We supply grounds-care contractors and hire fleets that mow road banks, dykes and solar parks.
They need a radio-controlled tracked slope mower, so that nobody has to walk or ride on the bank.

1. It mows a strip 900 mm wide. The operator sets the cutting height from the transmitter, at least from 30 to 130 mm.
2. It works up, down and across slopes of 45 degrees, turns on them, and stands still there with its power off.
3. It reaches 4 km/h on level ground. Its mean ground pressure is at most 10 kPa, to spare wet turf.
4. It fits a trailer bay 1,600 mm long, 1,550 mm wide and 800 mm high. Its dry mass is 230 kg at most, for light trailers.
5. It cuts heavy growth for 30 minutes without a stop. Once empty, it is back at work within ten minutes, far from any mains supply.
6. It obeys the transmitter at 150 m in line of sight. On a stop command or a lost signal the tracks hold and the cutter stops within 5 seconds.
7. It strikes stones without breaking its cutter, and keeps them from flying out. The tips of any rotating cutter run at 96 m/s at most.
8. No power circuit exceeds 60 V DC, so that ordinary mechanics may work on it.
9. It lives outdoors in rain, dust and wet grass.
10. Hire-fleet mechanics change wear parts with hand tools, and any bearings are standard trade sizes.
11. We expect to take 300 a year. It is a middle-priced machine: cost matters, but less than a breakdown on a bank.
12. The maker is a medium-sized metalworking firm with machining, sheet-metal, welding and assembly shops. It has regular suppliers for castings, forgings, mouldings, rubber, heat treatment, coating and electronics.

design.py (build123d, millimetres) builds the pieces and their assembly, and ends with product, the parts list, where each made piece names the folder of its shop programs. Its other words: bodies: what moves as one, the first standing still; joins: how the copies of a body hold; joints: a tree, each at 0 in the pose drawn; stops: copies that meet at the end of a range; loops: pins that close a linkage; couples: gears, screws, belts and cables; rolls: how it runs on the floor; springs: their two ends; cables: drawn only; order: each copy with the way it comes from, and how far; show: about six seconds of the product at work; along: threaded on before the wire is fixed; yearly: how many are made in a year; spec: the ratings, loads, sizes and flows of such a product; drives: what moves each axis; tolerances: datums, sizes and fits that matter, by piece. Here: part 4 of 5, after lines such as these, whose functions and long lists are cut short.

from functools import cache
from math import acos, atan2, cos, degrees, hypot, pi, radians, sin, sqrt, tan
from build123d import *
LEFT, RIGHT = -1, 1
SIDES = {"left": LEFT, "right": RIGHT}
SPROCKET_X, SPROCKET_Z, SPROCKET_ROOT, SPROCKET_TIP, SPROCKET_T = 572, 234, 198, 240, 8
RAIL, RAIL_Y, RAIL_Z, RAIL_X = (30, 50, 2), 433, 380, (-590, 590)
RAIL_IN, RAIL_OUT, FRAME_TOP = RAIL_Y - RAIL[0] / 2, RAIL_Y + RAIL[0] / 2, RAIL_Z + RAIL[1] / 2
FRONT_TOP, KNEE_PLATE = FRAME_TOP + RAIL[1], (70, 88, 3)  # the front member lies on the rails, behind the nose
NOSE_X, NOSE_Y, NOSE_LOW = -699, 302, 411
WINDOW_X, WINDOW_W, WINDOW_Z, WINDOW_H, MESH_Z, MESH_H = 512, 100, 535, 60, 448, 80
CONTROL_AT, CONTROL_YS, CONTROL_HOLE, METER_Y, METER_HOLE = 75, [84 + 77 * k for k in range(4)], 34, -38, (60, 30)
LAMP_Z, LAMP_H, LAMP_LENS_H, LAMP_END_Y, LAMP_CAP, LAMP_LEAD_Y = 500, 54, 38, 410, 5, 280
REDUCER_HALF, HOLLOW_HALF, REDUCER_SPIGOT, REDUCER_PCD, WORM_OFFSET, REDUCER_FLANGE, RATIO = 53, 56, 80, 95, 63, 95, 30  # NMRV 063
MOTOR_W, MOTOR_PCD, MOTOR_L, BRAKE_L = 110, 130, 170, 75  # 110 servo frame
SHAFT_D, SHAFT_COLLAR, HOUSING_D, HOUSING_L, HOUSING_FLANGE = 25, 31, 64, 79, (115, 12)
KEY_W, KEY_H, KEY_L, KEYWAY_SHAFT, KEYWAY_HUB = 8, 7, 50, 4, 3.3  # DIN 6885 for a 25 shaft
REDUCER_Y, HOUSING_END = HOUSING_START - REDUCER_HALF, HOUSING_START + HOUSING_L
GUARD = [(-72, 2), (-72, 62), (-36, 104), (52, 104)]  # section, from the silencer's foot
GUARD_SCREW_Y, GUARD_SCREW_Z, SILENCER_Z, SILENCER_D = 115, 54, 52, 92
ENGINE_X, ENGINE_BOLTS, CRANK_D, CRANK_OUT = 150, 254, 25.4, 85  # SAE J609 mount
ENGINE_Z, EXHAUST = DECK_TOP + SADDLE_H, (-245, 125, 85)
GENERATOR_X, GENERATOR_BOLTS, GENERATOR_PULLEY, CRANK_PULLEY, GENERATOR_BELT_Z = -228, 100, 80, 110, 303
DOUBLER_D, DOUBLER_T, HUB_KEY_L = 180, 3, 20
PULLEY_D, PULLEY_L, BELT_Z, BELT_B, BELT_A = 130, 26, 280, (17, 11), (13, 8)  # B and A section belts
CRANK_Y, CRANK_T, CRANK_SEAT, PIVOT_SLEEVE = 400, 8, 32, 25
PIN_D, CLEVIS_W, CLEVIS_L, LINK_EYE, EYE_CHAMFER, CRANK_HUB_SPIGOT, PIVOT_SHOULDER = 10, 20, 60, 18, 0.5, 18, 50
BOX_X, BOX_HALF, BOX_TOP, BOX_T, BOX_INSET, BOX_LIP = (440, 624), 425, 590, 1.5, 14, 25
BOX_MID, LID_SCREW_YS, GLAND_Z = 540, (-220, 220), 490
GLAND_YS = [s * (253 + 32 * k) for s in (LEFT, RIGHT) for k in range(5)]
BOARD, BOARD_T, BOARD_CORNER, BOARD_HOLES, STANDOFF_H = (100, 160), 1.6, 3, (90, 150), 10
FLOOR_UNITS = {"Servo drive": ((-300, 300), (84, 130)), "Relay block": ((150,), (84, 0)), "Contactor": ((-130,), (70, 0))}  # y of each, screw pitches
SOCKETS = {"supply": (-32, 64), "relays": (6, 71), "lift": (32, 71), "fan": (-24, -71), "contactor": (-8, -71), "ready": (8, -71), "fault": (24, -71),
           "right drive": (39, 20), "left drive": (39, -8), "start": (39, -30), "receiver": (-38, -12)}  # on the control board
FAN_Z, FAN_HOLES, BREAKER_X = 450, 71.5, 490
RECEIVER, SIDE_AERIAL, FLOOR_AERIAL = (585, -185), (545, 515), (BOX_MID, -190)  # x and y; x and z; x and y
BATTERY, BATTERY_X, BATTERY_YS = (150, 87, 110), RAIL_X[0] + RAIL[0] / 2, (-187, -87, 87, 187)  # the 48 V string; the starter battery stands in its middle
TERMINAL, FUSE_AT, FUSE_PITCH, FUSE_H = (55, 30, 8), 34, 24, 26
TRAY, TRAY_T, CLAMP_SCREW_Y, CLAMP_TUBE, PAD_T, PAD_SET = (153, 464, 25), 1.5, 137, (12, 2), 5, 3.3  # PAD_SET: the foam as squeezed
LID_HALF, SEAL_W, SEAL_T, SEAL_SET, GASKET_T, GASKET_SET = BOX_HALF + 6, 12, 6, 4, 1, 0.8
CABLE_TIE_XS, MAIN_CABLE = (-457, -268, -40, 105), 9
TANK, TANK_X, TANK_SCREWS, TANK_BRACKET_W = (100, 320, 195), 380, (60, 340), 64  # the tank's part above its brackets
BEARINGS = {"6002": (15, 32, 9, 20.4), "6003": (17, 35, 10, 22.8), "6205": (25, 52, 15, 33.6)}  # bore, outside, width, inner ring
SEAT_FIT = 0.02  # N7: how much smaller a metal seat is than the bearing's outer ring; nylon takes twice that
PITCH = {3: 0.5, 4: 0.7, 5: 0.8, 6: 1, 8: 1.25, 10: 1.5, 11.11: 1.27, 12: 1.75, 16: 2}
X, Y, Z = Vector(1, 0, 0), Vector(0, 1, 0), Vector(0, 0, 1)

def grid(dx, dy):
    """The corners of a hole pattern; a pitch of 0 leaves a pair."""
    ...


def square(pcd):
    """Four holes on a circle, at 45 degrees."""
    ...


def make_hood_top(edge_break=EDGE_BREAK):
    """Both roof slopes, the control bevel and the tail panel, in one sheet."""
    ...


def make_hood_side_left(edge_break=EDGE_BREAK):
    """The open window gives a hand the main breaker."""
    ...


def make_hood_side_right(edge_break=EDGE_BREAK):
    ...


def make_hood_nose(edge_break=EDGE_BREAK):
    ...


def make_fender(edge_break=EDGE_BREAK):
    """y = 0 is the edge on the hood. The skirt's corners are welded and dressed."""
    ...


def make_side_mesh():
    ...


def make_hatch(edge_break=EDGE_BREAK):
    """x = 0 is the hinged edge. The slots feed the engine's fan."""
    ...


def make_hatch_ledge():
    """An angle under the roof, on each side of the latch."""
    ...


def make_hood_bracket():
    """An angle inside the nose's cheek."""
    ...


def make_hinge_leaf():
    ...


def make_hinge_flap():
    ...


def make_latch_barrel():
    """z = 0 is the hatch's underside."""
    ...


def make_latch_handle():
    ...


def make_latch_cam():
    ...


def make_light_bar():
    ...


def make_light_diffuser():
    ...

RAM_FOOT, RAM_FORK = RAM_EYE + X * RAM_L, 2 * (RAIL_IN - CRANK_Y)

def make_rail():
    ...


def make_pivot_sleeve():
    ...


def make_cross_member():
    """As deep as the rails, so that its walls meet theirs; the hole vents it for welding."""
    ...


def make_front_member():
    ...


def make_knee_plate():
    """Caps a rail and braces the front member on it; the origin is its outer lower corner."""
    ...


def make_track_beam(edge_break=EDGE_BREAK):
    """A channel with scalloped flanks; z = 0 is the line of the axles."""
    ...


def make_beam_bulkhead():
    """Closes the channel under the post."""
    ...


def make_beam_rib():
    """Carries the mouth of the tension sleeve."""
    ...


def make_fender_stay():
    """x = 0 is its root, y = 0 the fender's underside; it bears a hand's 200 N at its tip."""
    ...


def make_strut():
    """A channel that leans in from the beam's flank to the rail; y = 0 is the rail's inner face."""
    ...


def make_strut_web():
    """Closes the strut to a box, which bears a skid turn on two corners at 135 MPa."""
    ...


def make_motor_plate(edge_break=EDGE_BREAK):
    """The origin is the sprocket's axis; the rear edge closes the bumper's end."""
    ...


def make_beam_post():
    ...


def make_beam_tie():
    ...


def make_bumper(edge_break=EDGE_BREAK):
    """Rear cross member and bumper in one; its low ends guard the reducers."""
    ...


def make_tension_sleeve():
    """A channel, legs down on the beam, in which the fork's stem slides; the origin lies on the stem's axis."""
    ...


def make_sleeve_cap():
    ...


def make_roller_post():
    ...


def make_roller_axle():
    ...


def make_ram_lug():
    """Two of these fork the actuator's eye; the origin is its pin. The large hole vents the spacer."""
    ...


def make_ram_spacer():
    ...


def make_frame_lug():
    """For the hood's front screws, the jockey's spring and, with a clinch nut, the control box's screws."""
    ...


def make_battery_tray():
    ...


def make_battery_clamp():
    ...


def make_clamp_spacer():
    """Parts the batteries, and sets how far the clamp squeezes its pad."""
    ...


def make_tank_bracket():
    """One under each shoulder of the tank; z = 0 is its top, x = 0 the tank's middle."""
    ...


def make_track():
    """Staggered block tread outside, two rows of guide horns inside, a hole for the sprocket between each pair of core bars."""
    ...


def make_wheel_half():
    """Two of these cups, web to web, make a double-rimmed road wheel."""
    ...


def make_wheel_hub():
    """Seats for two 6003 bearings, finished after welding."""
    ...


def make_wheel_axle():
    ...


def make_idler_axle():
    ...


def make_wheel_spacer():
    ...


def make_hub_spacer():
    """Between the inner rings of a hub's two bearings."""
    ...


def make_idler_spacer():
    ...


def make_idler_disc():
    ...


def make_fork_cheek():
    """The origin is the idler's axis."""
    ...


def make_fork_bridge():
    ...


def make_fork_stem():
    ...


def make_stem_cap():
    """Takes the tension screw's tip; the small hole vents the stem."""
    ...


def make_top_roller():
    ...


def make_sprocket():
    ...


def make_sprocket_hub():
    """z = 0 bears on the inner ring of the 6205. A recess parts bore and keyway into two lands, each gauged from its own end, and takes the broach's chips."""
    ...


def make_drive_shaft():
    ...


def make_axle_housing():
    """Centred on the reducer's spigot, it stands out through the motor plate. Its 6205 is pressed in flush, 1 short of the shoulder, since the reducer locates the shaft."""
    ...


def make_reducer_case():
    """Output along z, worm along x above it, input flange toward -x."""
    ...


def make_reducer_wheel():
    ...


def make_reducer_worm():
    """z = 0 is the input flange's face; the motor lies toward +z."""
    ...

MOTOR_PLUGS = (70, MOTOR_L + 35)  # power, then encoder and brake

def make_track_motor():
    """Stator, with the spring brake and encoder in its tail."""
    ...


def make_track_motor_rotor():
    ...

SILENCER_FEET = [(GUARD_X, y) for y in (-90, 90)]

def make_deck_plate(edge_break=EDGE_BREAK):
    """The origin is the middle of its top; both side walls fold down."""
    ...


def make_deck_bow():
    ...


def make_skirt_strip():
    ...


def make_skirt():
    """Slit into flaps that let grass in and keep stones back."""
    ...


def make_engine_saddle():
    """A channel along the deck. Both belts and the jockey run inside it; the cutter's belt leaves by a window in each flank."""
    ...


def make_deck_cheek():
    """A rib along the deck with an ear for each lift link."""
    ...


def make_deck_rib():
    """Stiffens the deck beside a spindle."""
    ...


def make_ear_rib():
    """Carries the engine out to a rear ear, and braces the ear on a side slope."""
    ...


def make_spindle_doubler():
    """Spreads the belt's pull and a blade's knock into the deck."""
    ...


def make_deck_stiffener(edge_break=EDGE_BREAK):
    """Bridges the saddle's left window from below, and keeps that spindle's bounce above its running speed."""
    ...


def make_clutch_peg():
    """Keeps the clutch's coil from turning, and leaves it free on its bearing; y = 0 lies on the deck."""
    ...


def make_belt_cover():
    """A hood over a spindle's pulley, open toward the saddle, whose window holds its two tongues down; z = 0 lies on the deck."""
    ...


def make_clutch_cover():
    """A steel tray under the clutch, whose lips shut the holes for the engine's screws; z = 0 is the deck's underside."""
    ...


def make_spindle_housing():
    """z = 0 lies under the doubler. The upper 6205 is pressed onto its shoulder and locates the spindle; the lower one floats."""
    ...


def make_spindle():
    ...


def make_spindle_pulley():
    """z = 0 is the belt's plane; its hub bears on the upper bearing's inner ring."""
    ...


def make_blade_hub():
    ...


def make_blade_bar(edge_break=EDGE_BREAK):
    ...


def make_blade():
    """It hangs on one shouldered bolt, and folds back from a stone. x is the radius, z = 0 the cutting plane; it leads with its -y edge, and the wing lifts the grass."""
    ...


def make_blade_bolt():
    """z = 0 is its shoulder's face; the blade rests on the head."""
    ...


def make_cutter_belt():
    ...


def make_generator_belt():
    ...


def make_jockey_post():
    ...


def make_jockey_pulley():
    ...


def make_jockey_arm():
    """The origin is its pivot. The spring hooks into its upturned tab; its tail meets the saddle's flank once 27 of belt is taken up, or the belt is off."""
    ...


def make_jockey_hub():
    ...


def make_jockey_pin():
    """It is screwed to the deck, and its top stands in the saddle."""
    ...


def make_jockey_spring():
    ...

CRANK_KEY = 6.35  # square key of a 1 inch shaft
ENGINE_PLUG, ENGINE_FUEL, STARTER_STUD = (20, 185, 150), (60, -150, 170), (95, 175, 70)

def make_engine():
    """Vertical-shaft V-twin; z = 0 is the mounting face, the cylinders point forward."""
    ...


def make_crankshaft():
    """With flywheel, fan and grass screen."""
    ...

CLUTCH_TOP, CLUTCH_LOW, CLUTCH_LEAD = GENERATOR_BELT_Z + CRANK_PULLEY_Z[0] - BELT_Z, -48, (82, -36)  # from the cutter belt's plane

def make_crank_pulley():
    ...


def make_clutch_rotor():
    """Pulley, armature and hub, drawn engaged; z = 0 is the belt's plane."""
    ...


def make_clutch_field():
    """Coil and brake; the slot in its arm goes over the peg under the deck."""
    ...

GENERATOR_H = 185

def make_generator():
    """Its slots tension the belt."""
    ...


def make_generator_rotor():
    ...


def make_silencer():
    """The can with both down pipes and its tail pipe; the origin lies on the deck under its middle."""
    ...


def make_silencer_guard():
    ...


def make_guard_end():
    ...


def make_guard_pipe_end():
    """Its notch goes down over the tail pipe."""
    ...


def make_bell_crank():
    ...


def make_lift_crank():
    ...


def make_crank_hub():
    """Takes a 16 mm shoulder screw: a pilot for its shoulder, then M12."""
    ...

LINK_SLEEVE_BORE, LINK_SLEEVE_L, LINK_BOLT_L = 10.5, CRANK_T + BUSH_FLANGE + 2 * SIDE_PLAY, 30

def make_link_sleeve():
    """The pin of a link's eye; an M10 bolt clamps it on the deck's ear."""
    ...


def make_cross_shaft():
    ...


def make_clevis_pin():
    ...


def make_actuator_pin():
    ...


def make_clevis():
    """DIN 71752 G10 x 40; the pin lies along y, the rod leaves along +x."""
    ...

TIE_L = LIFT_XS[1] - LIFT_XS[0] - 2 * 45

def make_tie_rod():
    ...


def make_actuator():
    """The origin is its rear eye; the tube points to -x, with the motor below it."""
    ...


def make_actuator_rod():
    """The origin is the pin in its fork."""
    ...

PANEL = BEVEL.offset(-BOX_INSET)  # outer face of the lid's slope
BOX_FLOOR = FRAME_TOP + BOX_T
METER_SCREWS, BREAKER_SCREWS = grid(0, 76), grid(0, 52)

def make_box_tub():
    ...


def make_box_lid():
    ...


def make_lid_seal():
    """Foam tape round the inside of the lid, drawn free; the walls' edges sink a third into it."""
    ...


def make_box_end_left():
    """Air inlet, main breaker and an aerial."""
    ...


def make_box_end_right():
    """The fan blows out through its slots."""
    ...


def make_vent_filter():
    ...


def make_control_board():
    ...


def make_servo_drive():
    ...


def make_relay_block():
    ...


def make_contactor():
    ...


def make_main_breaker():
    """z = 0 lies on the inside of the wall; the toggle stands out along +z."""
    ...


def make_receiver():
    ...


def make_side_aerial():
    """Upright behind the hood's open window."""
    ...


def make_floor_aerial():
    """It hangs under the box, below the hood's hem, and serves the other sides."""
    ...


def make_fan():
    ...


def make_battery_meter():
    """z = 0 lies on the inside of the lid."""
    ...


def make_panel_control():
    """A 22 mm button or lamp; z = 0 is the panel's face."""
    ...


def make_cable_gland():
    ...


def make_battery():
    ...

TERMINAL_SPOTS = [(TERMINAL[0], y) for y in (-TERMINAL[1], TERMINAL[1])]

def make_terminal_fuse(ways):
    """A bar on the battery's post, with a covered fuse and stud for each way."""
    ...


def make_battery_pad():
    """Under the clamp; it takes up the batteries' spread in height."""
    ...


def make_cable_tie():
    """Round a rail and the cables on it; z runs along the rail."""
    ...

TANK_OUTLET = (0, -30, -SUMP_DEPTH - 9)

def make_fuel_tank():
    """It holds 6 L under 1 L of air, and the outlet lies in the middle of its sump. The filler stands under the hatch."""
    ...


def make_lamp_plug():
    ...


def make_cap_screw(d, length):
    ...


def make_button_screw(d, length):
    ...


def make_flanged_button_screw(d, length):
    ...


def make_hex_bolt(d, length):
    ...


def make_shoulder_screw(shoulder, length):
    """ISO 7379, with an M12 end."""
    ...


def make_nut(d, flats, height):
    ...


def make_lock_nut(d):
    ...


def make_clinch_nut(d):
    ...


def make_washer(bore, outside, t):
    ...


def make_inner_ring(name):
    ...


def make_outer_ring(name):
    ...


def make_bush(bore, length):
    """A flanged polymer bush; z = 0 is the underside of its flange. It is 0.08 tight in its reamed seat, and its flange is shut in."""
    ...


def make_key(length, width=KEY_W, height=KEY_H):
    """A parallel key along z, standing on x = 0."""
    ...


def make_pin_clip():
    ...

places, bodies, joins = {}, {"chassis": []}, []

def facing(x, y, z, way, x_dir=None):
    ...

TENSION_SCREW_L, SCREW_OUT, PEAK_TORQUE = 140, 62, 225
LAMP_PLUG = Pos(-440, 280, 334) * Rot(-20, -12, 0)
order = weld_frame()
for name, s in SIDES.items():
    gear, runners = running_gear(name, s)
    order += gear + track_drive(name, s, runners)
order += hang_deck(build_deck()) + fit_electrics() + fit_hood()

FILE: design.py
# ---------------------------------------------------------------- wiring
#
# 48 V rail: the generator (56 V, 80 A) carries the drives' rated load; four 12 V 11 Ah batteries in series take the peaks.
#   Its regulator reads the string's current and temperature by a sensor in the fuse block, and holds the charge to 3 A. The sense pair is drawn inside its plus lead
#   Plus post > 175 A fuse > main breaker (175 A) > contactor (200 A) > both servo drives; minus > both drives. 25 mm2, and 16 mm2 to each drive; 76 A rated, 160 A peak.
#   A 100 ohm resistor across the contactor charges the drives' capacitors before it closes. The links between the batteries are flat braids.
#   Plus post > 100 A fuse > generator, 16 mm2.
#   Each track motor: its servo drive, by a 3 x 6 mm2 power cable (38 A rated, 80 A peak).
#   Each encoder and spring brake: the drive's encoder input and brake output, by one screened cable.
#   Battery meter: across the rail behind the breaker, with a 1 A fuse in its lead.
# 12 V rail: the starter battery, charged by the engine's coil (15 A). Starter: 16 mm2 to its solenoid, back through the crankcase.
#   Plus post > 30 A fuse > two-core cable, 4 mm2 > relay block, which fuses each way. Its minus core is drawn inside it, simplified. Six relays work
#   ignition, starter solenoid and clutch (4 A) by the engine loom, lift up and down (6 A) by the actuator's cable, and the light bar (1.5 A).
#   Relay block > main breaker's auxiliary contact > power button > control board (1.6 A), whose MOSFETs switch the relay coils, the contactor's coil, the fan and both pilot lamps.
# 5 V rail: the board's regulator (60 mA), for its controller, the receiver and the actuator's potentiometer.
#   Inputs: receiver (on two aerials), start button, potentiometer, and a fault line from each drive. Outputs: pulse, direction and enable of each drive.
#   The board's sockets are keyed: leads that differ in pin-out differ in series or pin count, and the contactor's coil has a series of its own.
# Stop: the power button or the main breaker takes 12 V off every coil. The contactor opens, the brakes drop in, the clutch brakes, the ignition is earthed and the starter is dead.
#   The controller does the same on the transmitter's emergency stop, or when the radio is lost.

cables = []
BIGHT = None  # the corner of a stretch that hangs free between two bodies


def cable(d, *corners, finish="black rubber"):
    """Straight runs between corners, bent to 3.5 diameters; a corner lies on the chassis unless it names a body."""
    points, owners = [Vector(c[:3]) for c in corners], [c[3] if len(c) > 3 else "chassis" for c in corners]
    legs = [b - a for a, b in zip(points, points[1:])]
    ways = [leg.normalized() for leg in legs]
    through = [(owners[0], points[0], ways[0])]
    for k in range(1, len(legs)):
        into, onward = ways[k - 1], ways[k]
        half = radians(into.get_angle(onward) / 2)
        if owners[k] is not BIGHT:
            back, crown = 3.5 * d * tan(half), (onward - into).normalized() * 3.5 * d * (1 / cos(half) - 1)
            bend = [(points[k] - into * back, into), (points[k] + crown, (into + onward).normalized()), (points[k] + onward * back, onward)]
            through += [(owners[k], *place) for place in (bend if half > 0.4 else bend[::2] if half > 0.15 else bend[1:2])]
    through.append((owners[-1], points[-1], ways[-1]))
    cables.append({"d": d, "finish": finish, "through": [[body, list(at), list(way)] for body, at, way in through]})


def gland(side, k):
    """In through the k-th gland from the middle."""
    y = side * GLAND_YS[len(GLAND_YS) // 2 + k]
    return (BOX_X[0] - 60, y, GLAND_Z), (BOX_X[0] + 32, y, GLAND_Z)


def socket(name, rise):
    """Up from a socket of the control board."""
    x, y = BOX_MID + SOCKETS[name][0], SOCKETS[name][1]
    return (x, y, BOARD_TOP), (x, y, rise)


def to_panel(y, depth, along=0):
    """Square onto the back of a unit in the lid."""
    return [tuple(PANEL.from_local_coords((along - CONTROL_AT, y, -z))) for z in (depth + 20, depth)]


RAIL_LANES, LANE_Z = (-8.5, 0.5, 9.5), FRAME_TOP + MAIN_CABLE / 2 + 0.3


def on_rail(side, lane, start, end):
    """Tied along the top of a rail, in its inner, middle or outer lane."""
    return [(x, side * (RAIL_Y + RAIL_LANES[lane]), LANE_Z) for x in (start, end)]


def on_deck(*corners):
    return [(*at, "deck") for at in corners]


RED, CONTROL_BACK = "red rubber", 40 - GASKET_SET
POST_X, POST_Z = BATTERY_X + TERMINAL[0], FRONT_TOP + TRAY_T + BATTERY[2] + TERMINAL[2]
POST_YS, LUG_X, LUG_Z = [y + s * TERMINAL[1] for y in BATTERY_YS for s in SIDES.values()], POST_X + 6, POST_Z - 4
BOARD_TOP, STRIP_X, STRIP_Z = FRAME_TOP + STANDOFF_H + BOARD_T, BOX_MID - 40, BOX_FLOOR + 54
RELAY_Y, CONTACTOR_Y = (FLOOR_UNITS[piece][0][0] for piece in ("Relay block", "Contactor"))
RELAY_Z, RELAY_TOP, CONTACTOR_TOP = (BOX_FLOOR + z for z in (12, 48, 72))
FUSE_X, FUSE_Z = POST_X + FUSE_AT, POST_Z + FUSE_H - 6
STUD, PLUG = (Vector(ENGINE_X, 0, ENGINE_Z) + at for at in (STARTER_STUD, ENGINE_PLUG))

# Battery links, generator and starter
for a, b in zip(POST_YS[1::2], POST_YS[2::2]):
    cable(7, (POST_X, a, POST_Z), (POST_X, (a + b) / 2, POST_Z + (b - a) / 3), (POST_X, b, POST_Z))
for s, start, colour in ((LEFT, Vector(FUSE_X + 9, POST_YS[0] + FUSE_PITCH / 2, FUSE_Z), RED), (RIGHT, Vector(LUG_X, POST_YS[-1], LUG_Z), "black rubber")):
    x = GENERATOR_X + 66
    cable(7, tuple(start), tuple(start + (25, 0, 0)), (-260, start.Y, 690, BIGHT), *on_deck((x, s * 20, 585), (x, s * 10, ENGINE_Z + GENERATOR_H - 20)), finish=colour)
cable(7, (LUG_X, -TERMINAL[1], LUG_Z), (-480, -TERMINAL[1], LUG_Z), (-290, -60, 700, BIGHT), *on_deck((-230, -82, 560), (-190, -82, 468), (-110, 0, 468), (ENGINE_X - 139.5, 0, 468)))
cable(7, (LUG_X, TERMINAL[1], LUG_Z), (-440, TERMINAL[1], LUG_Z), (-420, RAIL_Y + 12, LUG_Z), *on_rail(RIGHT, 2, -320, 170), (190, RAIL_Y + 8, 440), (215, 330, 800, BIGHT),
      *on_deck((STUD.X - 4, 222, STUD.Z + 120), (STUD.X - 4, 215, STUD.Z), (STUD.X - 4, STUD.Y + 6, STUD.Z)), finish=RED)

# 48 V into the box and through it
for s, (x, y, z), end, colour in ((LEFT, (FUSE_X, POST_YS[0] - FUSE_PITCH / 2 - 9, FUSE_Z), (BREAKER_X, GLAND_YS[4], WINDOW_Z - 32), RED),
                                  (RIGHT, (POST_X, POST_YS[-1] + 6, LUG_Z), (STRIP_X, 358, STRIP_Z), "black rubber")):
    cable(MAIN_CABLE, (x, y, z), (x, s * 290, z), (-538, s * 350, LANE_Z + 1), *on_rail(s, 1, -538, 280), *gland(s, 4), end, finish=colour)
cable(MAIN_CABLE, (BREAKER_X, BOX_T + 50 - BOX_HALF, WINDOW_Z), (BOX_MID + 14, CONTACTOR_Y, WINDOW_Z + 15), (BOX_MID + 14, CONTACTOR_Y, CONTACTOR_TOP), finish=RED)
for s in SIDES.values():
    cable(7, (BOX_MID - 14, CONTACTOR_Y + s * 4, CONTACTOR_TOP - 4), (BOX_MID - 14, CONTACTOR_Y + s * 40, 490), (BOX_MID - 14, s * 205, 490), (STRIP_X, s * 242, STRIP_Z), finish=RED)
cable(7, (STRIP_X - 8, 238, STRIP_Z - 6), (455, 205, STRIP_Z - 6), (455, -205, STRIP_Z - 6), (STRIP_X - 8, -238, STRIP_Z - 6))

# Track motors: power, then encoder and brake
for s in SIDES.values():
    power_x, encoder_x = (SPROCKET_X - REDUCER_FLANGE - z for z in MOTOR_PLUGS)
    plug_y, plug_z = REDUCER_Y - MOTOR_W / 2 - 20, SPROCKET_Z + WORM_OFFSET
    (_, power_y, _), power_in = gland(s, 1)
    cable(11, (power_x, s * plug_y, plug_z), (power_x, s * (plug_y - 58), plug_z), (350, power_y, 385), (350, power_y, GLAND_Z), power_in, (STRIP_X, power_y, STRIP_Z))
    cable(8, (encoder_x, s * plug_y, plug_z), (encoder_x, s * (plug_y - 44), plug_z), (315, s * 317, 420), *gland(s, 2), (STRIP_X, s * 317, STRIP_Z))

# 12 V to the relay block, and from it to engine, clutch, actuator and light bar
cable(7, (FUSE_X + 9, TERMINAL[1], FUSE_Z), (-440, TERMINAL[1], FUSE_Z), (-440, -60, FUSE_Z + 15), (-465, -262, 555), (-550, -280, LANE_Z + 1), *on_rail(LEFT, 2, -550, 130), (190, -RAIL_Y - 12, 470),
      (300, -330, 530), (350, GLAND_YS[0], GLAND_Z), gland(LEFT, 0)[1], (470, -150, 475), (470, RELAY_Y - 50, 470), (BOX_MID - 50, RELAY_Y - 20, RELAY_Z))
cable(8, (*PLUG, "deck"), *on_deck((PLUG.X - 40, PLUG.Y + 33, PLUG.Z), (115, 235, PLUG.Z + 100)), (230, 250, 760, BIGHT), *gland(RIGHT, 0), (BOX_MID - 34, 190, 500), (BOX_MID - 34, RELAY_Y + 16, RELAY_TOP))
for y in (-4, 4):
    cable(3, *on_deck((ENGINE_X + CLUTCH_LEAD[0], y, BELT_Z + CLUTCH_LEAD[1]), (ENGINE_X + CLUTCH_LEAD[0], y, 277), (304 - y, y, 277), (304 - y, 130, 285), (250, 222 - y, 340), (205, 222 - y, PLUG.Z), (PLUG.X + 8, PLUG.Y + 8, PLUG.Z + y)))
cable(7, (RAM_FOOT.X - 28, RAM_FOOT.Y, RAM_FOOT.Z - 44, "actuator"), (-60, -CRANK_Y, 560, BIGHT), *on_rail(LEFT, 0, 70, 220), *gland(LEFT, 3), (480, -290, 515), (480, RELAY_Y - 50, 515), (BOX_MID - 34, RELAY_Y - 16, RELAY_TOP))
plug_axis = [tuple((LAMP_PLUG * Pos(0, 0, z)).position) for z in (60, 24, -24, -52)]
cable(4, (NOSE_X + 8, LAMP_LEAD_Y, LAMP_Z), (-640, LAMP_LEAD_Y, LAMP_Z), (-600, LAMP_LEAD_Y - 15, FRONT_TOP + 4), (-425, LAMP_LEAD_Y - 15, FRONT_TOP + 4), *plug_axis[:2], finish=RED)
cable(6, *plug_axis[2:], (-390, 340, 290), (-370, 345, 450), (-300, RAIL_Y - 7, 450), *on_rail(RIGHT, 0, -240, 240), *gland(RIGHT, 3), (BOX_MID - 20, 320, 500), (BOX_MID - 8, 195, 500), (BOX_MID, RELAY_Y + 16, RELAY_TOP))

# Control board and panel
AUXILIARY = [(BREAKER_X + 19, BOX_T + 40 - BOX_HALF, WINDOW_Z + z) for z in (-8, 8)]  # the main breaker's contact
cable(3, (BOX_MID + 30, RELAY_Y - 16, RELAY_TOP), (BOX_MID + 30, RELAY_Y - 25, 485), (505, 60, 508), (530, -340, 508), (530, *AUXILIARY[0][1:]), AUXILIARY[0], finish=RED)
cable(3, AUXILIARY[1], (530, *AUXILIARY[1][1:]), (515, -200, 560), (515, 20, 520), *to_panel(CONTROL_YS[0], CONTROL_BACK, 4), finish=RED)
cable(3, *socket("supply", 470), *to_panel(CONTROL_YS[0], CONTROL_BACK, -4), finish=RED)
for k, (name, y) in enumerate(zip(("start", "ready", "fault"), CONTROL_YS[1:])):
    cable(3, *socket(name, 475 - 6 * k), (575 + 6 * k, y - 45, 490 - 6 * k), *to_panel(y, CONTROL_BACK))
cable(3, (BOX_MID + 18, CONTACTOR_Y, CONTACTOR_TOP - 6), (590, CONTACTOR_Y + 5, CONTACTOR_TOP - 6), (580, -90, 495), *to_panel(METER_Y - 20, 22 + BOX_T), finish=RED)
cable(3, (STRIP_X + 8, -240, STRIP_Z - 4), (595, -215, 480), (575, -100, 512), *to_panel(METER_Y + 20, 22 + BOX_T))
cable(5, *socket("relays", 455), (BOX_MID, RELAY_Y - 50, 475), (BOX_MID, RELAY_Y - 16, RELAY_TOP))
cable(3, *socket("lift", 445), (BOX_MID + 30, RELAY_Y - 55, 440), (BOX_MID + 30, RELAY_Y - 32, RELAY_Z))
cable(3, *socket("contactor", 445), (BOX_MID, CONTACTOR_Y + 27, 445))
cable(3, *socket("fan", 455), (605, 40, 455), (605, 330, 470), (WINDOW_X + 34, BOX_HALF - BOX_T - 25, FAN_Z + 20))
cable(3, *socket("receiver", 478), (RECEIVER[0], RECEIVER[1] + 14, 478), (RECEIVER[0], RECEIVER[1] + 14, BOX_FLOOR + 14))
for x, rise, corners in ((-8, 450, [(*FLOOR_AERIAL, 445), (*FLOOR_AERIAL, FRAME_TOP + 10)]),
                         (4, 486, [(SIDE_AERIAL[0] + 20, -380, SIDE_AERIAL[1]), (SIDE_AERIAL[0], -395, SIDE_AERIAL[1]), (SIDE_AERIAL[0], 10 - BOX_HALF, SIDE_AERIAL[1])])):
    cable(2, (RECEIVER[0] + x, RECEIVER[1] - 14, BOX_FLOOR + 14), (RECEIVER[0] + x, RECEIVER[1] - 14, rise), *corners)
for name, s in SIDES.items():
    cable(4, *socket(f"{name} drive", 445), (612, s * 120, 440), (612, s * 200, 430), (BOX_MID + 40, s * 225, 430))

# Fuel hose
OUTLET, PUMP = Vector(TANK_X, 0, FRAME_TOP) + TANK_OUTLET, Vector(ENGINE_X, 0, ENGINE_Z - 25) + ENGINE_FUEL
cable(10, tuple(OUTLET), (OUTLET.X, -70, OUTLET.Z), (310, -215, 335), (290, -250, 420), (170, -440, 480, BIGHT), *on_deck((100, -300, PUMP.Z + 58), (PUMP.X - 40, -225, PUMP.Z + 8), tuple(PUMP)))

if __name__ == "__main__":
    assembly = Compound(children=[
        *[at * make_hood_top() for at in places["Hood top"]],  # Hood top
        *[at * make_hood_side_left() for at in places["Hood side left"]],  # Hood side left
        *[at * make_hood_side_right() for at in places["Hood side right"]],  # Hood side right
        *[at * make_hood_nose() for at in places["Hood nose"]],  # Hood nose
        *[at * make_fender() for at in places["Fender"]],  # Fender
        *[at * make_side_mesh() for at in places["Side mesh"]],  # Side mesh
        *[at * make_hatch() for at in places["Hatch"]],  # Hatch
        *[at * make_hatch_ledge() for at in places["Hatch ledge"]],  # Hatch ledge
        *[at * make_hood_bracket() for at in places["Hood bracket"]],  # Hood bracket
        *[at * make_rail() for at in places["Rail"]],  # Rail
        *[at * make_pivot_sleeve() for at in places["Pivot sleeve"]],  # Pivot sleeve
        *[at * make_cross_member() for at in places["Cross member"]],  # Cross member
        *[at * make_beam_bulkhead() for at in places["Beam bulkhead"]],  # Beam bulkhead
        *[at * make_track_beam() for at in places["Track beam"]],  # Track beam
        *[at * make_strut() for at in places["Strut"]],  # Strut
        *[at * make_motor_plate() for at in places["Motor plate"]],  # Motor plate
        *[at * make_beam_post() for at in places["Beam post"]],  # Beam post
        *[at * make_beam_tie() for at in places["Beam tie"]],  # Beam tie
        *[at * make_bumper() for at in places["Bumper"]],  # Bumper
        *[at * make_tension_sleeve() for at in places["Tension sleeve"]],  # Tension sleeve
        *[at * make_sleeve_cap() for at in places["Sleeve cap"]],  # Sleeve cap
        *[at * make_roller_post() for at in places["Roller post"]],  # Roller post
        *[at * make_roller_axle() for at in places["Roller axle"]],  # Roller axle
        *[at * make_ram_lug() for at in places["Ram lug"]],  # Ram lug
        *[at * make_frame_lug() for at in places["Frame lug"]],  # Frame lug
        *[at * make_battery_tray() for at in places["Battery tray"]],  # Battery tray
        *[at * make_battery_clamp() for at in places["Battery clamp"]],  # Battery clamp
        *[at * make_tank_bracket() for at in places["Tank bracket"]],  # Tank bracket
        *[at * make_wheel_half() for at in places["Road wheel half"]],  # Road wheel half
        *[at * make_wheel_hub() for at in places["Wheel hub"]],  # Wheel hub
        *[at * make_wheel_axle() for at in places["Wheel axle"]],  # Wheel axle
        *[at * make_idler_axle() for at in places["Idler axle"]],  # Idler axle
        *[at * make_hub_spacer() for at in places["Hub spacer"]],  # Hub spacer
        *[at * make_wheel_spacer() for at in places["Wheel spacer"]],  # Wheel spacer
        *[at * make_idler_spacer() for at in places["Idler spacer"]],  # Idler spacer
        *[at * make_idler_disc() for at in places["Idler disc"]],  # Idler disc
        *[at * make_fork_cheek() for at in places["Fork cheek"]],  # Fork cheek
        *[at * make_fork_bridge() for at in places["Fork bridge"]],  # Fork bridge
        *[at * make_fork_stem() for at in places["Fork stem"]],  # Fork stem
        *[at * make_stem_cap() for at in places["Stem cap"]],  # Stem cap
        *[at * make_sprocket() for at in places["Sprocket"]],  # Sprocket
        *[at * make_sprocket_hub() for at in places["Sprocket hub"]],  # Sprocket hub
        *[at * make_drive_shaft() for at in places["Drive shaft"]],  # Drive shaft
        *[at * make_axle_housing() for at in places["Axle housing"]],  # Axle housing
        *[at * make_deck_plate() for at in places["Deck plate"]],  # Deck plate
        *[at * make_deck_bow() for at in places["Deck bow"]],  # Deck bow
        *[at * make_skirt() for at in places["Skirt"]],  # Skirt
        *[at * make_skirt_strip() for at in places["Skirt strip"]],  # Skirt strip
        *[at * make_engine_saddle() for at in places["Engine saddle"]],  # Engine saddle
        *[at * make_deck_cheek() for at in places["Deck cheek"]],  # Deck cheek
        *[at * make_deck_rib() for at in places["Deck rib"]],  # Deck rib
        *[at * make_belt_cover() for at in places["Belt cover"]],  # Belt cover
        *[at * make_spindle_housing() for at in places["Spindle housing"]],  # Spindle housing
        *[at * make_spindle() for at in places["Spindle"]],  # Spindle
        *[at * make_spindle_doubler() for at in places["Spindle doubler"]],  # Spindle doubler
        *[at * make_deck_stiffener() for at in places["Deck stiffener"]],  # Deck stiffener
        *[at * make_blade_hub() for at in places["Blade hub"]],  # Blade hub
        *[at * make_blade_bar() for at in places["Blade bar"]],  # Blade bar
        *[at * make_blade() for at in places["Blade"]],  # Blade
        *[at * make_silencer_guard() for at in places["Silencer guard"]],  # Silencer guard
        *[at * make_guard_end() for at in places["Guard end"]],  # Guard end
        *[at * make_bell_crank() for at in places["Bell crank"]],  # Bell crank
        *[at * make_lift_crank() for at in places["Lift crank"]],  # Lift crank
        *[at * make_crank_hub() for at in places["Crank hub"]],  # Crank hub
        *[at * make_cross_shaft() for at in places["Cross shaft"]],  # Cross shaft
        *[at * make_clevis_pin() for at in places["Clevis pin"]],  # Clevis pin
        *[at * make_box_tub() for at in places["Box tub"]],  # Box tub
        *[at * make_box_lid() for at in places["Box lid"]],  # Box lid
        *[at * make_box_end_left() for at in places["Box end left"]],  # Box end left
        *[at * make_box_end_right() for at in places["Box end right"]],  # Box end right
        *[at * make_control_board() for at in places["Control board"]],  # Control board
        *[at * make_beam_rib() for at in places["Beam rib"]],  # Beam rib
        *[at * make_fender_stay() for at in places["Fender stay"]],  # Fender stay
        *[at * make_ram_spacer() for at in places["Ram spacer"]],  # Ram spacer
        *[at * make_actuator_pin() for at in places["Actuator pin"]],  # Actuator pin
        *[at * make_ear_rib() for at in places["Ear rib"]],  # Ear rib
        *[at * make_jockey_arm() for at in places["Jockey arm"]],  # Jockey arm
        *[at * make_clutch_peg() for at in places["Clutch peg"]],  # Clutch peg
        *[at * make_front_member() for at in places["Front member"]],  # Front member
        *[at * make_knee_plate() for at in places["Knee plate"]],  # Knee plate
        *[at * make_clamp_spacer() for at in places["Clamp spacer"]],  # Clamp spacer
        *[at * make_jockey_hub() for at in places["Jockey hub"]],  # Jockey hub
        *[at * make_jockey_pin() for at in places["Jockey pin"]],  # Jockey pin
        *[at * make_jockey_spring() for at in places["Jockey spring"]],  # Jockey spring
        *[at * make_clutch_cover() for at in places["Clutch cover"]],  # Clutch cover
        *[at * make_guard_pipe_end() for at in places["Guard pipe end"]],  # Guard pipe end
        *[at * make_strut_web() for at in places["Strut web"]],  # Strut web
        *[at * make_link_sleeve() for at in places["Link sleeve"]],  # Link sleeve
        *[at * make_track() for at in places["Track"]],  # Track
        *[at * make_top_roller() for at in places["Top roller"]],  # Top roller
        *[at * make_reducer_case() for at in places["Reducer case"]],  # Reducer case
        *[at * make_reducer_wheel() for at in places["Reducer wheel"]],  # Reducer wheel
        *[at * make_reducer_worm() for at in places["Reducer worm"]],  # Reducer worm
        *[at * make_track_motor() for at in places["Track motor"]],  # Track motor
        *[at * make_track_motor_rotor() for at in places["Track motor rotor"]],  # Track motor rotor
        *[at * make_engine() for at in places["Engine"]],  # Engine
        *[at * make_crankshaft() for at in places["Crankshaft"]],  # Crankshaft
        *[at * make_silencer() for at in places["Silencer"]],  # Silencer
        *[at * make_generator() for at in places["Generator"]],  # Generator
        *[at * make_generator_rotor() for at in places["Generator rotor"]],  # Generator rotor
        *[at * make_clutch_field() for at in places["Clutch field"]],  # Clutch field
        *[at * make_clutch_rotor() for at in places["Clutch rotor"]],  # Clutch rotor
        *[at * make_crank_pulley() for at in places["Crank pulley"]],  # Crank pulley
        *[at * make_spindle_pulley() for at in places["Spindle pulley"]],  # Spindle pulley
        *[at * make_jockey_post() for at in places["Jockey post"]],  # Jockey post
        *[at * make_jockey_pulley() for at in places["Jockey pulley"]],  # Jockey pulley
        *[at * make_cutter_belt() for at in places["Cutter belt"]],  # Cutter belt
        *[at * make_generator_belt() for at in places["Generator belt"]],  # Generator belt

        *[at * make_actuator() for at in places["Lift actuator"]],  # Lift actuator
        *[at * make_actuator_rod() for at in places["Lift actuator rod"]],  # Lift actuator rod
        *[at * make_clevis() for at in places["Clevis"]],  # Clevis
        *[at * make_tie_rod() for at in places["Tie rod"]],  # Tie rod
        *[at * make_battery() for at in places["Battery"]],  # Battery
        *[at * make_terminal_fuse(2) for at in places["Traction fuses"]],  # Traction fuses
        *[at * make_terminal_fuse(1) for at in places["Auxiliary fuse"]],  # Auxiliary fuse
        *[at * make_battery_pad() for at in places["Battery pad"]],  # Battery pad
        *[at * make_lid_seal() for at in places["Lid seal"]],  # Lid seal
        *[at * make_vent_filter() for at in places["Vent filter"]],  # Vent filter
        *[at * make_cable_tie() for at in places["Cable tie"]],  # Cable tie
        *[at * make_fuel_tank() for at in places["Fuel tank"]],  # Fuel tank
        *[at * make_servo_drive() for at in places["Servo drive"]],  # Servo drive
        *[at * make_relay_block() for at in places["Relay block"]],  # Relay block
        *[at * make_contactor() for at in places["Contactor"]],  # Contactor
        *[at * make_main_breaker() for at in places["Main breaker"]],  # Main breaker
        *[at * make_receiver() for at in places["Receiver"]],  # Receiver
        *[at * make_side_aerial() for at in places["Side aerial"]],  # Side aerial
        *[at * make_floor_aerial() for at in places["Floor aerial"]],  # Floor aerial
        *[at * make_fan() for at in places["Fan"]],  # Fan
        *[at * make_battery_meter() for at in places["Battery meter"]],  # Battery meter
        *[at * make_panel_control() for at in places["Power button"]],  # Power button
        *[at * make_panel_control() for at in places["Start button"]],  # Start button
        *[at * make_panel_control() for at in places["Ready lamp"]],  # Ready lamp
        *[at * make_panel_control() for at in places["Fault lamp"]],  # Fault lamp
        *[at * make_nut(22, 26, 4) for at in places["Panel nut"]],  # Panel nut
        *[at * make_cable_gland() for at in places["Cable gland"]],  # Cable gland
        *[at * make_nut(20, 26, 6) for at in places["Gland nut"]],  # Gland nut
        *[at * make_lamp_plug() for at in places["Lamp plug"]],  # Lamp plug
        *[at * make_light_bar() for at in places["Light bar"]],  # Light bar
        *[at * make_light_diffuser() for at in places["Light bar diffuser"]],  # Light bar diffuser
        *[at * make_hinge_leaf() for at in places["Hatch hinge leaf"]],  # Hatch hinge leaf
        *[at * make_hinge_flap() for at in places["Hatch hinge flap"]],  # Hatch hinge flap
        *[at * make_latch_barrel() for at in places["Latch barrel"]],  # Latch barrel
        *[at * make_latch_handle() for at in places["Latch handle"]],  # Latch handle
        *[at * make_latch_cam() for at in places["Latch cam"]],  # Latch cam
        *[at * make_inner_ring("6003") for at in places["Wheel bearing inner ring"]],  # Wheel bearing inner ring
        *[at * make_outer_ring("6003") for at in places["Wheel bearing outer ring"]],  # Wheel bearing outer ring
        *[at * make_inner_ring("6002") for at in places["Roller bearing inner ring"]],  # Roller bearing inner ring
        *[at * make_outer_ring("6002") for at in places["Roller bearing outer ring"]],  # Roller bearing outer ring
        *[at * make_inner_ring("6205") for at in places["Shaft bearing inner ring"]],  # Shaft bearing inner ring
        *[at * make_outer_ring("6205") for at in places["Shaft bearing outer ring"]],  # Shaft bearing outer ring
        *[at * make_bush(16, 12) for at in places["Pivot bush"]],  # Pivot bush
        *[at * make_bush(16, 9) for at in places["Link bush"]],  # Link bush
        *[at * make_shoulder_screw(16, PIVOT_SHOULDER) for at in places["Pivot screw"]],  # Pivot screw
        *[at * make_flanged_button_screw(10, LINK_BOLT_L) for at in places["Link bolt"]],  # Link bolt
        *[at * make_hex_bolt(11.11, 38) for at in places["Crank bolt"]],  # Crank bolt
        *[at * make_key(KEY_L) for at in places["Parallel key"]],  # Parallel key
        *[at * make_key(HUB_KEY_L) for at in places["Hub key"]],  # Hub key
        *[at * make_key(76, CRANK_KEY, CRANK_KEY) for at in places["Crank key"]],  # Crank key
        *[at * make_washer(10.5, 30, 2.5) for at in places["Axle washer"]],  # Axle washer
        *[at * make_washer(6.4, 17, 3) for at in places["Nose washer"]],  # Nose washer
        *[at * make_washer(22, 28, GASKET_T) for at in places["Panel gasket"]],  # Panel gasket
        *[at * make_washer(20, 24, GASKET_T) for at in places["Gland gasket"]],  # Gland gasket
        *[at * make_washer(6.4, 18, 1.6) for at in places["Roller washer"]],  # Roller washer
        *[at * make_washer(13.5, 44, 4) for at in places["End washer"]],  # End washer
        *[at * make_washer(11.5, 38, 4) for at in places["Clutch washer"]],  # Clutch washer
        *[at * make_washer(6.4, 12, 1.6) for at in places["Plain washer"]],  # Plain washer
        *[at * make_washer(8.7, 13.5, 2.5) for at in places["Exhaust lock washer"]],  # Exhaust lock washer
        *[at * make_washer(6.5, 10.8, 1.8) for at in places["Guard lock washer"]],  # Guard lock washer
        *[at * make_cap_screw(10, 20) for at in places["Axle screw, thread lock"]],  # Axle screw, thread lock
        *[at * make_cap_screw(6, 16) for at in places["Roller screw, thread lock"]],  # Roller screw, thread lock
        *[at * make_cap_screw(8, 25) for at in places["Flange screw, thread lock"]],  # Flange screw, thread lock
        *[at * make_cap_screw(8, 30) for at in places["Reducer screw, thread lock"]],  # Reducer screw, thread lock
        *[at * make_hex_bolt(12, 25) for at in places["End bolt"]],  # End bolt
        *[at * make_hex_bolt(16, TENSION_SCREW_L) for at in places["Tension screw"]],  # Tension screw
        *[at * make_button_screw(8, 20) for at in places["Housing screw, thread lock"]],  # Housing screw, thread lock
        *[at * make_cap_screw(8, 16) for at in places["Hub screw, thread lock"]],  # Hub screw, thread lock
        *[at * make_blade_bolt() for at in places["Blade bolt"]],  # Blade bolt
        *[at * make_hex_bolt(12, 30) for at in places["Blade centre bolt"]],  # Blade centre bolt
        *[at * make_hex_bolt(6, 20) for at in places["Skirt bolt"]],  # Skirt bolt
        *[at * make_cap_screw(6, 16) for at in places["Generator screw, thread lock"]],  # Generator screw, thread lock
        *[at * make_cap_screw(6, 10) for at in places["Terminal screw, nylon patch"]],  # Terminal screw, nylon patch
        *[at * make_button_screw(4, 12) for at in places["Filter screw, nylon patch"]],  # Filter screw, nylon patch
        *[at * make_cap_screw(10, 20) for at in places["Engine screw, thread lock"]],  # Engine screw, thread lock
        *[at * make_button_screw(6, 10) for at in places["Cover screw, thread lock"]],  # Cover screw, thread lock
        *[at * make_hex_bolt(10, 45) for at in places["Jockey bolt"]],  # Jockey bolt
        *[at * make_cap_screw(8, 20) for at in places["Exhaust screw"]],  # Exhaust screw
        *[at * make_button_screw(6, 12) for at in places["Guard screw"]],  # Guard screw
        *[at * make_button_screw(4, 8) for at in places["Unit screw, nylon patch"]],  # Unit screw, nylon patch
        *[at * make_cap_screw(3, 6) for at in places["Board screw, nylon patch"]],  # Board screw, nylon patch
        *[at * make_button_screw(6, 12) for at in places["Box screw, thread lock"]],  # Box screw, thread lock
        *[at * make_button_screw(5, 8) for at in places["Lid screw, thread lock"]],  # Lid screw, thread lock
        *[at * make_cap_screw(6, 120) for at in places["Clamp screw, thread lock"]],  # Clamp screw, thread lock
        *[at * make_button_screw(6, 12) for at in places["Hood screw, thread lock"]],  # Hood screw, thread lock
        *[at * make_cap_screw(6, 16) for at in places["Nose screw, thread lock"]],  # Nose screw, thread lock
        *[at * make_lock_nut(4) for at in places["Filter nut"]],  # Filter nut
        *[at * make_nut(16, 24, 13) for at in places["Tension nut"]],  # Tension nut
        *[at * make_lock_nut(10) for at in places["Pivot nut"]],  # Pivot nut
        *[at * make_nut(12, 18, 12) for at in places["Blade nut"]],  # Blade nut
        *[at * make_lock_nut(6) for at in places["Skirt nut"]],  # Skirt nut
        *[at * make_nut(16, 24, 8) for at in places["Tension locknut"]],  # Tension locknut
        *[at * make_nut(16, 24, 8) for at in places["Latch nut, thread lock"]],  # Latch nut, thread lock
        *[at * make_nut(10, 16, 5) for at in places["Tie rod nut"]],  # Tie rod nut
        *[at * make_nut(10, 16, 5) for at in places["Aerial nut, thread lock"]],  # Aerial nut, thread lock
        *[at * make_clinch_nut(6) for at in places["Clinch nut M6"]],  # Clinch nut M6
        *[at * make_clinch_nut(5) for at in places["Clinch nut M5"]],  # Clinch nut M5
        *[at * make_washer(3, 4.2, STANDOFF_H) for at in places["Standoff"]],  # Standoff
        *[at * make_pin_clip() for at in places["Pin clip"]],  # Pin clip
    ])

S235, S355, DC01, C45, CRMO = "mild steel S235", "structural steel S355", "steel DC01", "steel C45", "alloy steel 42CrMo4"
AL6061, AL5052 = "aluminium 6061-T6", "aluminium 5052-H32"
ORANGE, BLACK, ZINC = "#f4600c paint", "black paint", "zinc steel"
MOTOR = "brushless servo motor, 110 frame, 48 V 1500 W 4.8 N m, 3500 rpm at 56 V, with 2500-line encoder and 8 N m spring brake"
REDUCER = f"worm gear reducer NMRV 063, ratio {RATIO}:1, hollow shaft {SHAFT_D} x {2 * HOLLOW_HALF}, with lip seals and synthetic oil"
ENGINE = "air-cooled V-twin petrol engine 764 cm3 18 kW 48 N m 3600 rpm, vertical shaft, governor, automatic choke, 12 V starter and charging coil"
GENERATOR = "permanent-magnet generator 56 V 80 A with charge-limiting regulator and A 80 pulley"
CLUTCH = "electromagnetic clutch-brake 12 V 4 A 140 N m with B 130 pulley, pulley up"
JOCKEY_UNIT = "flat idler pulley 90 on a sealed ball bearing, with its post"
ACTUATOR = "linear actuator 12 V 6 A 3000 N 8 mm/s, stroke 100, IP65, with limit switches and potentiometer"
LIGHT = "flexible LED light bar 12 V 18 W, 870 x 54"
HINGE = "weld-on aluminium torque hinge 80 x 52, 2.5 N m"
LATCH = "quarter-turn latch with wing handle and friction detent"


def made(folder, material, finish, threads=()):
    return {"folder": folder, "material": material, "finish": finish, **({"threads": threads} if threads else {})}


def unit(name, grams, finish, material, threads=()):
    return {"bought": name, "grams": grams, "finish": finish, "material": material, **({"threads": threads} if threads else {})}


def female(d, depth, spots, face, pitch=None):
    """Tapped holes that go into a face."""
    return [{"male": False, "d": d, "pitch": pitch or PITCH[d], "from": list(face.from_local_coords((u, v, 0))), "to": list(face.from_local_coords((u, v, -depth)))} for u, v in spots]


def male(d, pitch, z0, z1):
    return [{"male": True, "d": d, "pitch": pitch, "from": [0, 0, z0], "to": [0, 0, z1]}]


def fits(*features):
    """Round features on a piece's axis: diameter as drawn, z, and band."""
    return {"general": "ISO 2768-mK", "features": [{"at": [0, d / 2, z], "size": size, "ra": 0.8 if size == "js6" else 1.6} for d, z, size in features]}


def seats(size, *heights, fit=-SEAT_FIT):
    """Bearing seats are drawn at the middle of their band."""
    return [(BEARINGS[size][1] + fit, z, "JS7") for z in heights]


def journals(collar):
    """Ground, on both sides of a shaft's collar."""
    return fits((SHAFT_D, collar[0] - 8, "js6"), (SHAFT_D, collar[1] + 8, "js6"))


def hub_bore(seat, *lands):
    """A keyed hub is gauged from its bore, and from the end at z = seat that bears on the bearing's inner ring."""
    return {**fits(*((SHAFT_D, z, "H7") for z in lands)), "datums": [[0, SHAFT_D / 2 + 2, seat], [0, SHAFT_D / 2, lands[0]]]}


def floor_threads(piece):
    return female(4, 9, grid(*FLOOR_UNITS[piece][1]), facing(0, 0, 0, -Z))


product = {
    "name": "Radio-controlled tracked slope mower, 900 mm cut",
    "yearly": 300,
    "pieces": {
        "Hood top": made("hood_top", AL5052, ORANGE),
        "Hood side left": made("hood_side_left", AL5052, ORANGE),
        "Hood side right": made("hood_side_right", AL5052, ORANGE),
        "Hood nose": made("hood_nose", AL5052, ORANGE),
        "Fender": made("fender", AL5052, ORANGE),
        "Side mesh": made("side_mesh", AL5052, ORANGE),
        "Hatch": made("hatch", AL5052, ORANGE),
        "Hatch ledge": made("hatch_ledge", AL5052, ORANGE),
        "Hood bracket": made("hood_bracket", AL5052, ORANGE),
        "Rail": made("rail", S355, BLACK),
        "Pivot sleeve": made("pivot_sleeve", S235, BLACK),
        "Cross member": made("cross_member", S355, BLACK),
        "Beam bulkhead": made("beam_bulkhead", S235, BLACK),
        "Track beam": made("track_beam", S355, BLACK),
        "Strut": made("strut", S355, BLACK),
        "Motor plate": made("motor_plate", S355, BLACK),
        "Beam post": made("beam_post", S355, BLACK),
        "Beam tie": made("beam_tie", S235, BLACK),
        "Bumper": made("bumper", DC01, BLACK),
        "Tension sleeve": made("tension_sleeve", S235, BLACK),
        "Sleeve cap": made("sleeve_cap", S235, BLACK),
        "Roller post": made("roller_post", S235, BLACK),
        "Roller axle": made("roller_axle", S235, BLACK),
        "Ram lug": made("ram_lug", S235, BLACK),
        "Frame lug": made("frame_lug", S235, BLACK),
        "Battery tray": made("battery_tray", DC01, BLACK),
        "Battery clamp": made("battery_clamp", DC01, BLACK),
        "Tank bracket": made("tank_bracket", DC01, BLACK),
        "Road wheel half": made("road_wheel_half", S235, ZINC),
        "Wheel hub": made("wheel_hub", S235, ZINC),
        "Wheel axle": made("wheel_axle", C45, ZINC),
        "Idler axle": made("idler_axle", C45, ZINC),
        "Hub spacer": made("hub_spacer", S235, ZINC),
        "Wheel spacer": made("wheel_spacer", S235, ZINC),
        "Idler spacer": made("idler_spacer", S235, ZINC),
        "Idler disc": made("idler_disc", S235, ZINC),
        "Fork cheek": made("fork_cheek", S235, BLACK),
        "Fork bridge": made("fork_bridge", S235, BLACK),
        "Fork stem": made("fork_stem", S235, BLACK),
        "Stem cap": made("stem_cap", S235, BLACK),
        "Sprocket": made("sprocket", S355, ZINC),
        "Sprocket hub": made("sprocket_hub", S355, ZINC),
        "Drive shaft": made("drive_shaft", CRMO, "blackened steel"),
        "Axle housing": made("axle_housing", AL6061, BLACK),
        "Deck plate": made("deck_plate", S235, BLACK),
        "Deck bow": made("deck_bow", S235, BLACK),
        "Skirt": made("skirt", "rubber EPDM", "black rubber"),
        "Skirt strip": made("skirt_strip", S235, BLACK),
        "Engine saddle": made("engine_saddle", S355, BLACK),
        "Deck cheek": made("deck_cheek", S355, BLACK),
        "Deck rib": made("deck_rib", S235, BLACK),
        "Belt cover": made("belt_cover", AL5052, BLACK),
        "Spindle housing": made("spindle_housing", AL6061, BLACK),
        "Spindle": made("spindle", CRMO, "blackened steel"),
        "Spindle doubler": made("spindle_doubler", S235, BLACK),
        "Deck stiffener": made("deck_stiffener", S235, BLACK),
        "Blade hub": made("blade_hub", C45, ZINC),
        "Blade bar": made("blade_bar", S355, BLACK),
        "Blade": made("blade", C45, "blackened steel"),
        "Silencer guard": made("silencer_guard", DC01, BLACK),
        "Guard end": made("guard_end", DC01, BLACK),
        "Bell crank": made("bell_crank", S355, BLACK),
        "Lift crank": made("lift_crank", S355, BLACK),
        "Crank hub": made("crank_hub", S235, BLACK),
        "Cross shaft": made("cross_shaft", S235, BLACK),
        "Clevis pin": made("clevis_pin", C45, ZINC),
        "Box tub": made("box_tub", AL5052, BLACK),
        "Box lid": made("box_lid", AL5052, BLACK),
        "Box end left": made("box_end_left", AL5052, BLACK),
        "Box end right": made("box_end_right", AL5052, BLACK),
        "Control board": made("control_board", "FR4", "green plastic"),
        "Beam rib": made("beam_rib", S235, BLACK),
        "Fender stay": made("fender_stay", S235, BLACK),
        "Ram spacer": made("ram_spacer", S235, BLACK),
        "Actuator pin": made("actuator_pin", C45, ZINC),
        "Ear rib": made("ear_rib", S235, BLACK),
        "Jockey arm": made("jockey_arm", S355, BLACK),
        "Clutch peg": made("clutch_peg", S235, BLACK),
        "Front member": made("front_member", S355, BLACK),
        "Knee plate": made("knee_plate", S235, BLACK),
        "Clamp spacer": made("clamp_spacer", AL6061, "aluminium"),
        "Jockey hub": made("jockey_hub", S235, BLACK),
        "Jockey pin": made("jockey_pin", C45, ZINC),
        "Jockey spring": made("jockey_spring", "spring steel", "steel"),
        "Clutch cover": made("clutch_cover", DC01, BLACK),
        "Guard pipe end": made("guard_pipe_end", DC01, BLACK),
        "Strut web": made("strut_web", S355, BLACK),
        "Link sleeve": made("link_sleeve", C45, ZINC),
        "Track": unit("light rubber track 180 x 72 x 41 with steel cords and pressed drive links", 15400, "black rubber", "rubber"),
        "Top roller": unit("nylon castor wheel 100 x 36 for two 6002", 250, "#e6dfb4 plastic", "PA6"),
        "Reducer case": unit(REDUCER, 3400, "dark grey paint", "aluminium", female(8, 15, square(REDUCER_PCD), Plane.XY.offset(REDUCER_HALF)) + female(8, 15, square(REDUCER_PCD), facing(0, 0, -REDUCER_HALF, -Z))
                             + female(8, 12, square(MOTOR_PCD), facing(-REDUCER_FLANGE, WORM_OFFSET, 0, -X))),
        "Reducer wheel": unit(REDUCER, 1900, "bronze", "bronze"),
        "Reducer worm": unit(REDUCER, 550, "steel", "steel"),
        "Track motor": unit(MOTOR, 4700, BLACK, "aluminium"),
        "Track motor rotor": unit(MOTOR, 1700, "steel", "steel"),
        "Engine": unit(ENGINE, 31000, "dark grey paint", "aluminium", female(10, 22, square(ENGINE_BOLTS), facing(0, 0, 0, -Z))
                       + female(8, 18, [(s * EXHAUST[1] + y, 0) for s in SIDES.values() for y in (-26, 26)], facing(EXHAUST[0], 0, EXHAUST[2], -X))),
        "Crankshaft": unit(ENGINE, 10000, "blackened steel", "steel", female(11.11, 40, [(0, 0)], facing(0, 0, -CRANK_OUT, -Z))),
        "Silencer": unit("silencer for the V-twin, with down pipes, gaskets, tail pipe and spark arrester", 3200, BLACK, "steel", female(8, 18, [(0, y) for _, y in SILENCER_FEET], facing(0, 0, 0, -Z))
                         + female(6, 12, grid(0, 2 * GUARD_SCREW_Y), Plane.XY.offset(GUARD[-1][1])) + female(6, 12, grid(2 * GUARD_SCREW_Y, 0), facing(GUARD[0][0], 0, GUARD_SCREW_Z, -X))),
        "Generator": unit(GENERATOR, 4500, BLACK, "aluminium"),
        "Generator rotor": unit(GENERATOR, 2400, "zinc steel", "steel"),
        "Clutch field": unit(CLUTCH, 1400, "zinc steel", "steel"),
        "Clutch rotor": unit(CLUTCH, 2100, "zinc steel", "steel"),
        "Crank pulley": unit("V-belt pulley A 110, bore 25.4 with keyway", 550, "zinc steel", "steel"),
        "Spindle pulley": unit("pressed steel V-belt pulley B 130, bore 25 with keyway", 750, "zinc steel", "steel"),
        "Jockey post": unit(JOCKEY_UNIT, 60, "zinc steel", "steel"),
        "Jockey pulley": unit(JOCKEY_UNIT, 300, "zinc steel", "steel"),
        "Cutter belt": unit("aramid V-belt B64, 17 x 11 x 1626", 300, "black rubber", "rubber"),
        "Generator belt": unit("cogged EPDM V-belt AX 13 x 8 x 1000", 110, "black rubber", "rubber EPDM"),
        "Lift actuator": unit(ACTUATOR, 1700, "aluminium", "aluminium"),
        "Lift actuator rod": unit(ACTUATOR, 350, "chrome", "steel"),
        "Clevis": unit("clevis DIN 71752 G10 x 40", 115, "zinc steel", "steel", female(10, 20, [(0, 0)], facing(CLEVIS_L, 0, 0, X))),
        "Tie rod": {"bought": f"ROD M10x{TIE_L}"},
        "Battery": unit("AGM battery 12 V 11 Ah 210 A, 150 x 87 x 110, with M6 posts", 3700, "black plastic", "ABS", female(6, 9, TERMINAL_SPOTS, Plane.XY.offset(BATTERY[2] + TERMINAL[2]))),
        "Traction fuses": unit("two-way battery terminal fuse block 58 V, 175 A and 100 A, with current and temperature sensor", 120, "red plastic", "PA6"),
        "Auxiliary fuse": unit("battery terminal fuse block 58 V, 30 A", 70, "red plastic", "PA6"),
        "Battery pad": unit("self-adhesive EPDM foam tape 30 x 5", 10, "black rubber", "foam"),
        "Lid seal": unit("self-adhesive EPDM foam tape 12 x 6", 22, "black rubber", "foam"),
        "Vent filter": unit("80 mm fan filter with grille, mat and gasket, IP54", 22, "black plastic", "ABS"),
        "Cable tie": unit("cable tie 4.8 x 200, weather-resistant", 1.2, "black plastic", "PA6"),
        "Fuel tank": unit("polyethylene sump tank for 6 L of petrol, with roll-over valve in its cap, tap, filter and steel sleeves in its feet", 1000, "black plastic", "HDPE"),
        "Servo drive": unit("brushless servo drive 48 V 40 A, 80 A peak, with pulse and direction inputs, encoder input, brake output and braking resistor", 650, "aluminium", "aluminium", floor_threads("Servo drive")),
        "Relay block": unit("fused block of six automotive relays 12 V 30 A", 320, "black plastic", "PA6", floor_threads("Relay block")),
        "Contactor": unit("DC contactor 48 V 200 A, coil 12 V 0.3 A, with 100 ohm precharge resistor", 400, "black plastic", "PA6", floor_threads("Contactor")),
        "Main breaker": unit("main switch, DC breaker 80 V 175 A with 5 A auxiliary contact and panel seal", 280, "black plastic", "PA6", female(4, 9, BREAKER_SCREWS, Plane.XY)),
        "Receiver": unit("diversity radio receiver 2.4 GHz 5 V with serial output and failsafe", 18, "black plastic", "ABS"),
        "Side aerial": unit("angled stud-mount aerial 2.4 GHz, M10, IP67, with lead", 20, "black plastic", "ABS", male(10, PITCH[10], 0, -10)),
        "Floor aerial": unit("flexible stud-mount whip aerial 2.4 GHz, 150 long, M10, IP67, with lead", 30, "black plastic", "ABS", male(10, PITCH[10], 0, -10)),
        "Fan": unit("fan 80 x 25, 12 V 2 W", 85, "black plastic", "PBT-GF30", female(4, 9, grid(FAN_HOLES, FAN_HOLES), facing(0, 0, 0, -Z))),
        "Battery meter": unit("battery meter 48 V with LCD, panel gasket and 1 A lead fuse", 45, "#b8bcc0 plastic", "ABS", female(4, 9, METER_SCREWS, Plane.XY)),
        "Power button": unit("latching push button 22 mm 12 V 5 A, IP65", 35, "stainless steel", "PA6", male(22, 1, 0, -16)),
        "Start button": unit("push button 22 mm 12 V 5 A, IP65", 35, "stainless steel", "PA6", male(22, 1, 0, -16)),
        "Ready lamp": unit("green pilot lamp 22 mm, LED 12 V 0.2 W, IP65", 35, "#19a85a plastic", "PA6", male(22, 1, 0, -16)),
        "Fault lamp": unit("red pilot lamp 22 mm, LED 12 V 0.2 W, IP65", 35, "#b01c24 plastic", "PA6", male(22, 1, 0, -16)),
        "Panel nut": unit("panel nut M22 x 1", 4, "black plastic", "PA6", female(22, 4, [(0, 0)], Plane.XY.offset(4), 1)),
        "Cable gland": unit("cable gland M20 x 1.5", 10, "black plastic", "PA6", male(20, 1.5, 0, -10)),
        "Gland nut": unit("gland locknut M20 x 1.5", 2, "black plastic", "PA6", female(20, 6, [(0, 0)], Plane.XY.offset(6), 1.5)),
        "Lamp plug": unit("two-pole in-line plug and socket 12 V 15 A", 12, "#e6dfc8 plastic", "PA6"),
        "Light bar": unit(LIGHT, 330, "black rubber", "TPU"),
        "Light bar diffuser": unit(LIGHT, 190, "#e8e8f4 plastic", "TPU"),
        "Hatch hinge leaf": unit(HINGE, 26, ORANGE, "aluminium"),
        "Hatch hinge flap": unit(HINGE, 14, ORANGE, "aluminium"),
        "Latch barrel": unit(LATCH, 20, ORANGE, "zinc", male(16, 2, 0, -8)),
        "Latch handle": unit(LATCH, 45, ORANGE, "zinc", female(4, 10, [(0, 0)], facing(0, 0, -11, -Z))),
        "Latch cam": unit("cam 44 long for a quarter-turn latch", 20, "zinc steel", "steel"),
        "Wheel bearing inner ring": unit("sealed ball bearing 6003-2RS", 14, "steel", "steel"),
        "Wheel bearing outer ring": unit("sealed ball bearing 6003-2RS", 25, "steel", "steel"),
        "Roller bearing inner ring": unit("sealed ball bearing 6002-2RS", 11, "steel", "steel"),
        "Roller bearing outer ring": unit("sealed ball bearing 6002-2RS", 21, "steel", "steel"),
        "Shaft bearing inner ring": unit("sealed ball bearing 6205-2RS", 48, "steel", "steel"),
        "Shaft bearing outer ring": unit("sealed ball bearing 6205-2RS", 80, "steel", "steel"),
        "Pivot bush": unit("flanged polymer bush 16 x 18 x 12", 1.5, "dark grey plastic", "PA6"),
        "Link bush": unit("flanged polymer bush 16 x 18 x 9", 1.2, "dark grey plastic", "PA6"),
        "Pivot screw": unit("shoulder screw ISO 7379 16 x 50, M12, thread lock", 129, "zinc steel", "steel", male(12, PITCH[12], -PIVOT_SHOULDER, -PIVOT_SHOULDER - 18)),
        "Link bolt": unit(f"flanged button head screw ISO 7380-2 M10 x {LINK_BOLT_L}", 25, "zinc steel", "steel", male(10, PITCH[10], 0, -LINK_BOLT_L)),
        "Crank bolt": unit("hexagon bolt 7/16-20 UNF x 1 1/2, thread lock", 40, "zinc steel", "steel", male(11.11, PITCH[11.11], 0, -38)),
        "Parallel key": unit("parallel key DIN 6885 A 8 x 7 x 50", 21, "steel", "steel"),
        "Hub key": unit("parallel key DIN 6885 A 8 x 7 x 20", 8, "steel", "steel"),
        "Crank key": unit("square key 1/4 x 3 inch", 24, "steel", "steel"),
        "Axle washer": unit("washer ISO 7093 M10", 12, "zinc steel", "steel"),
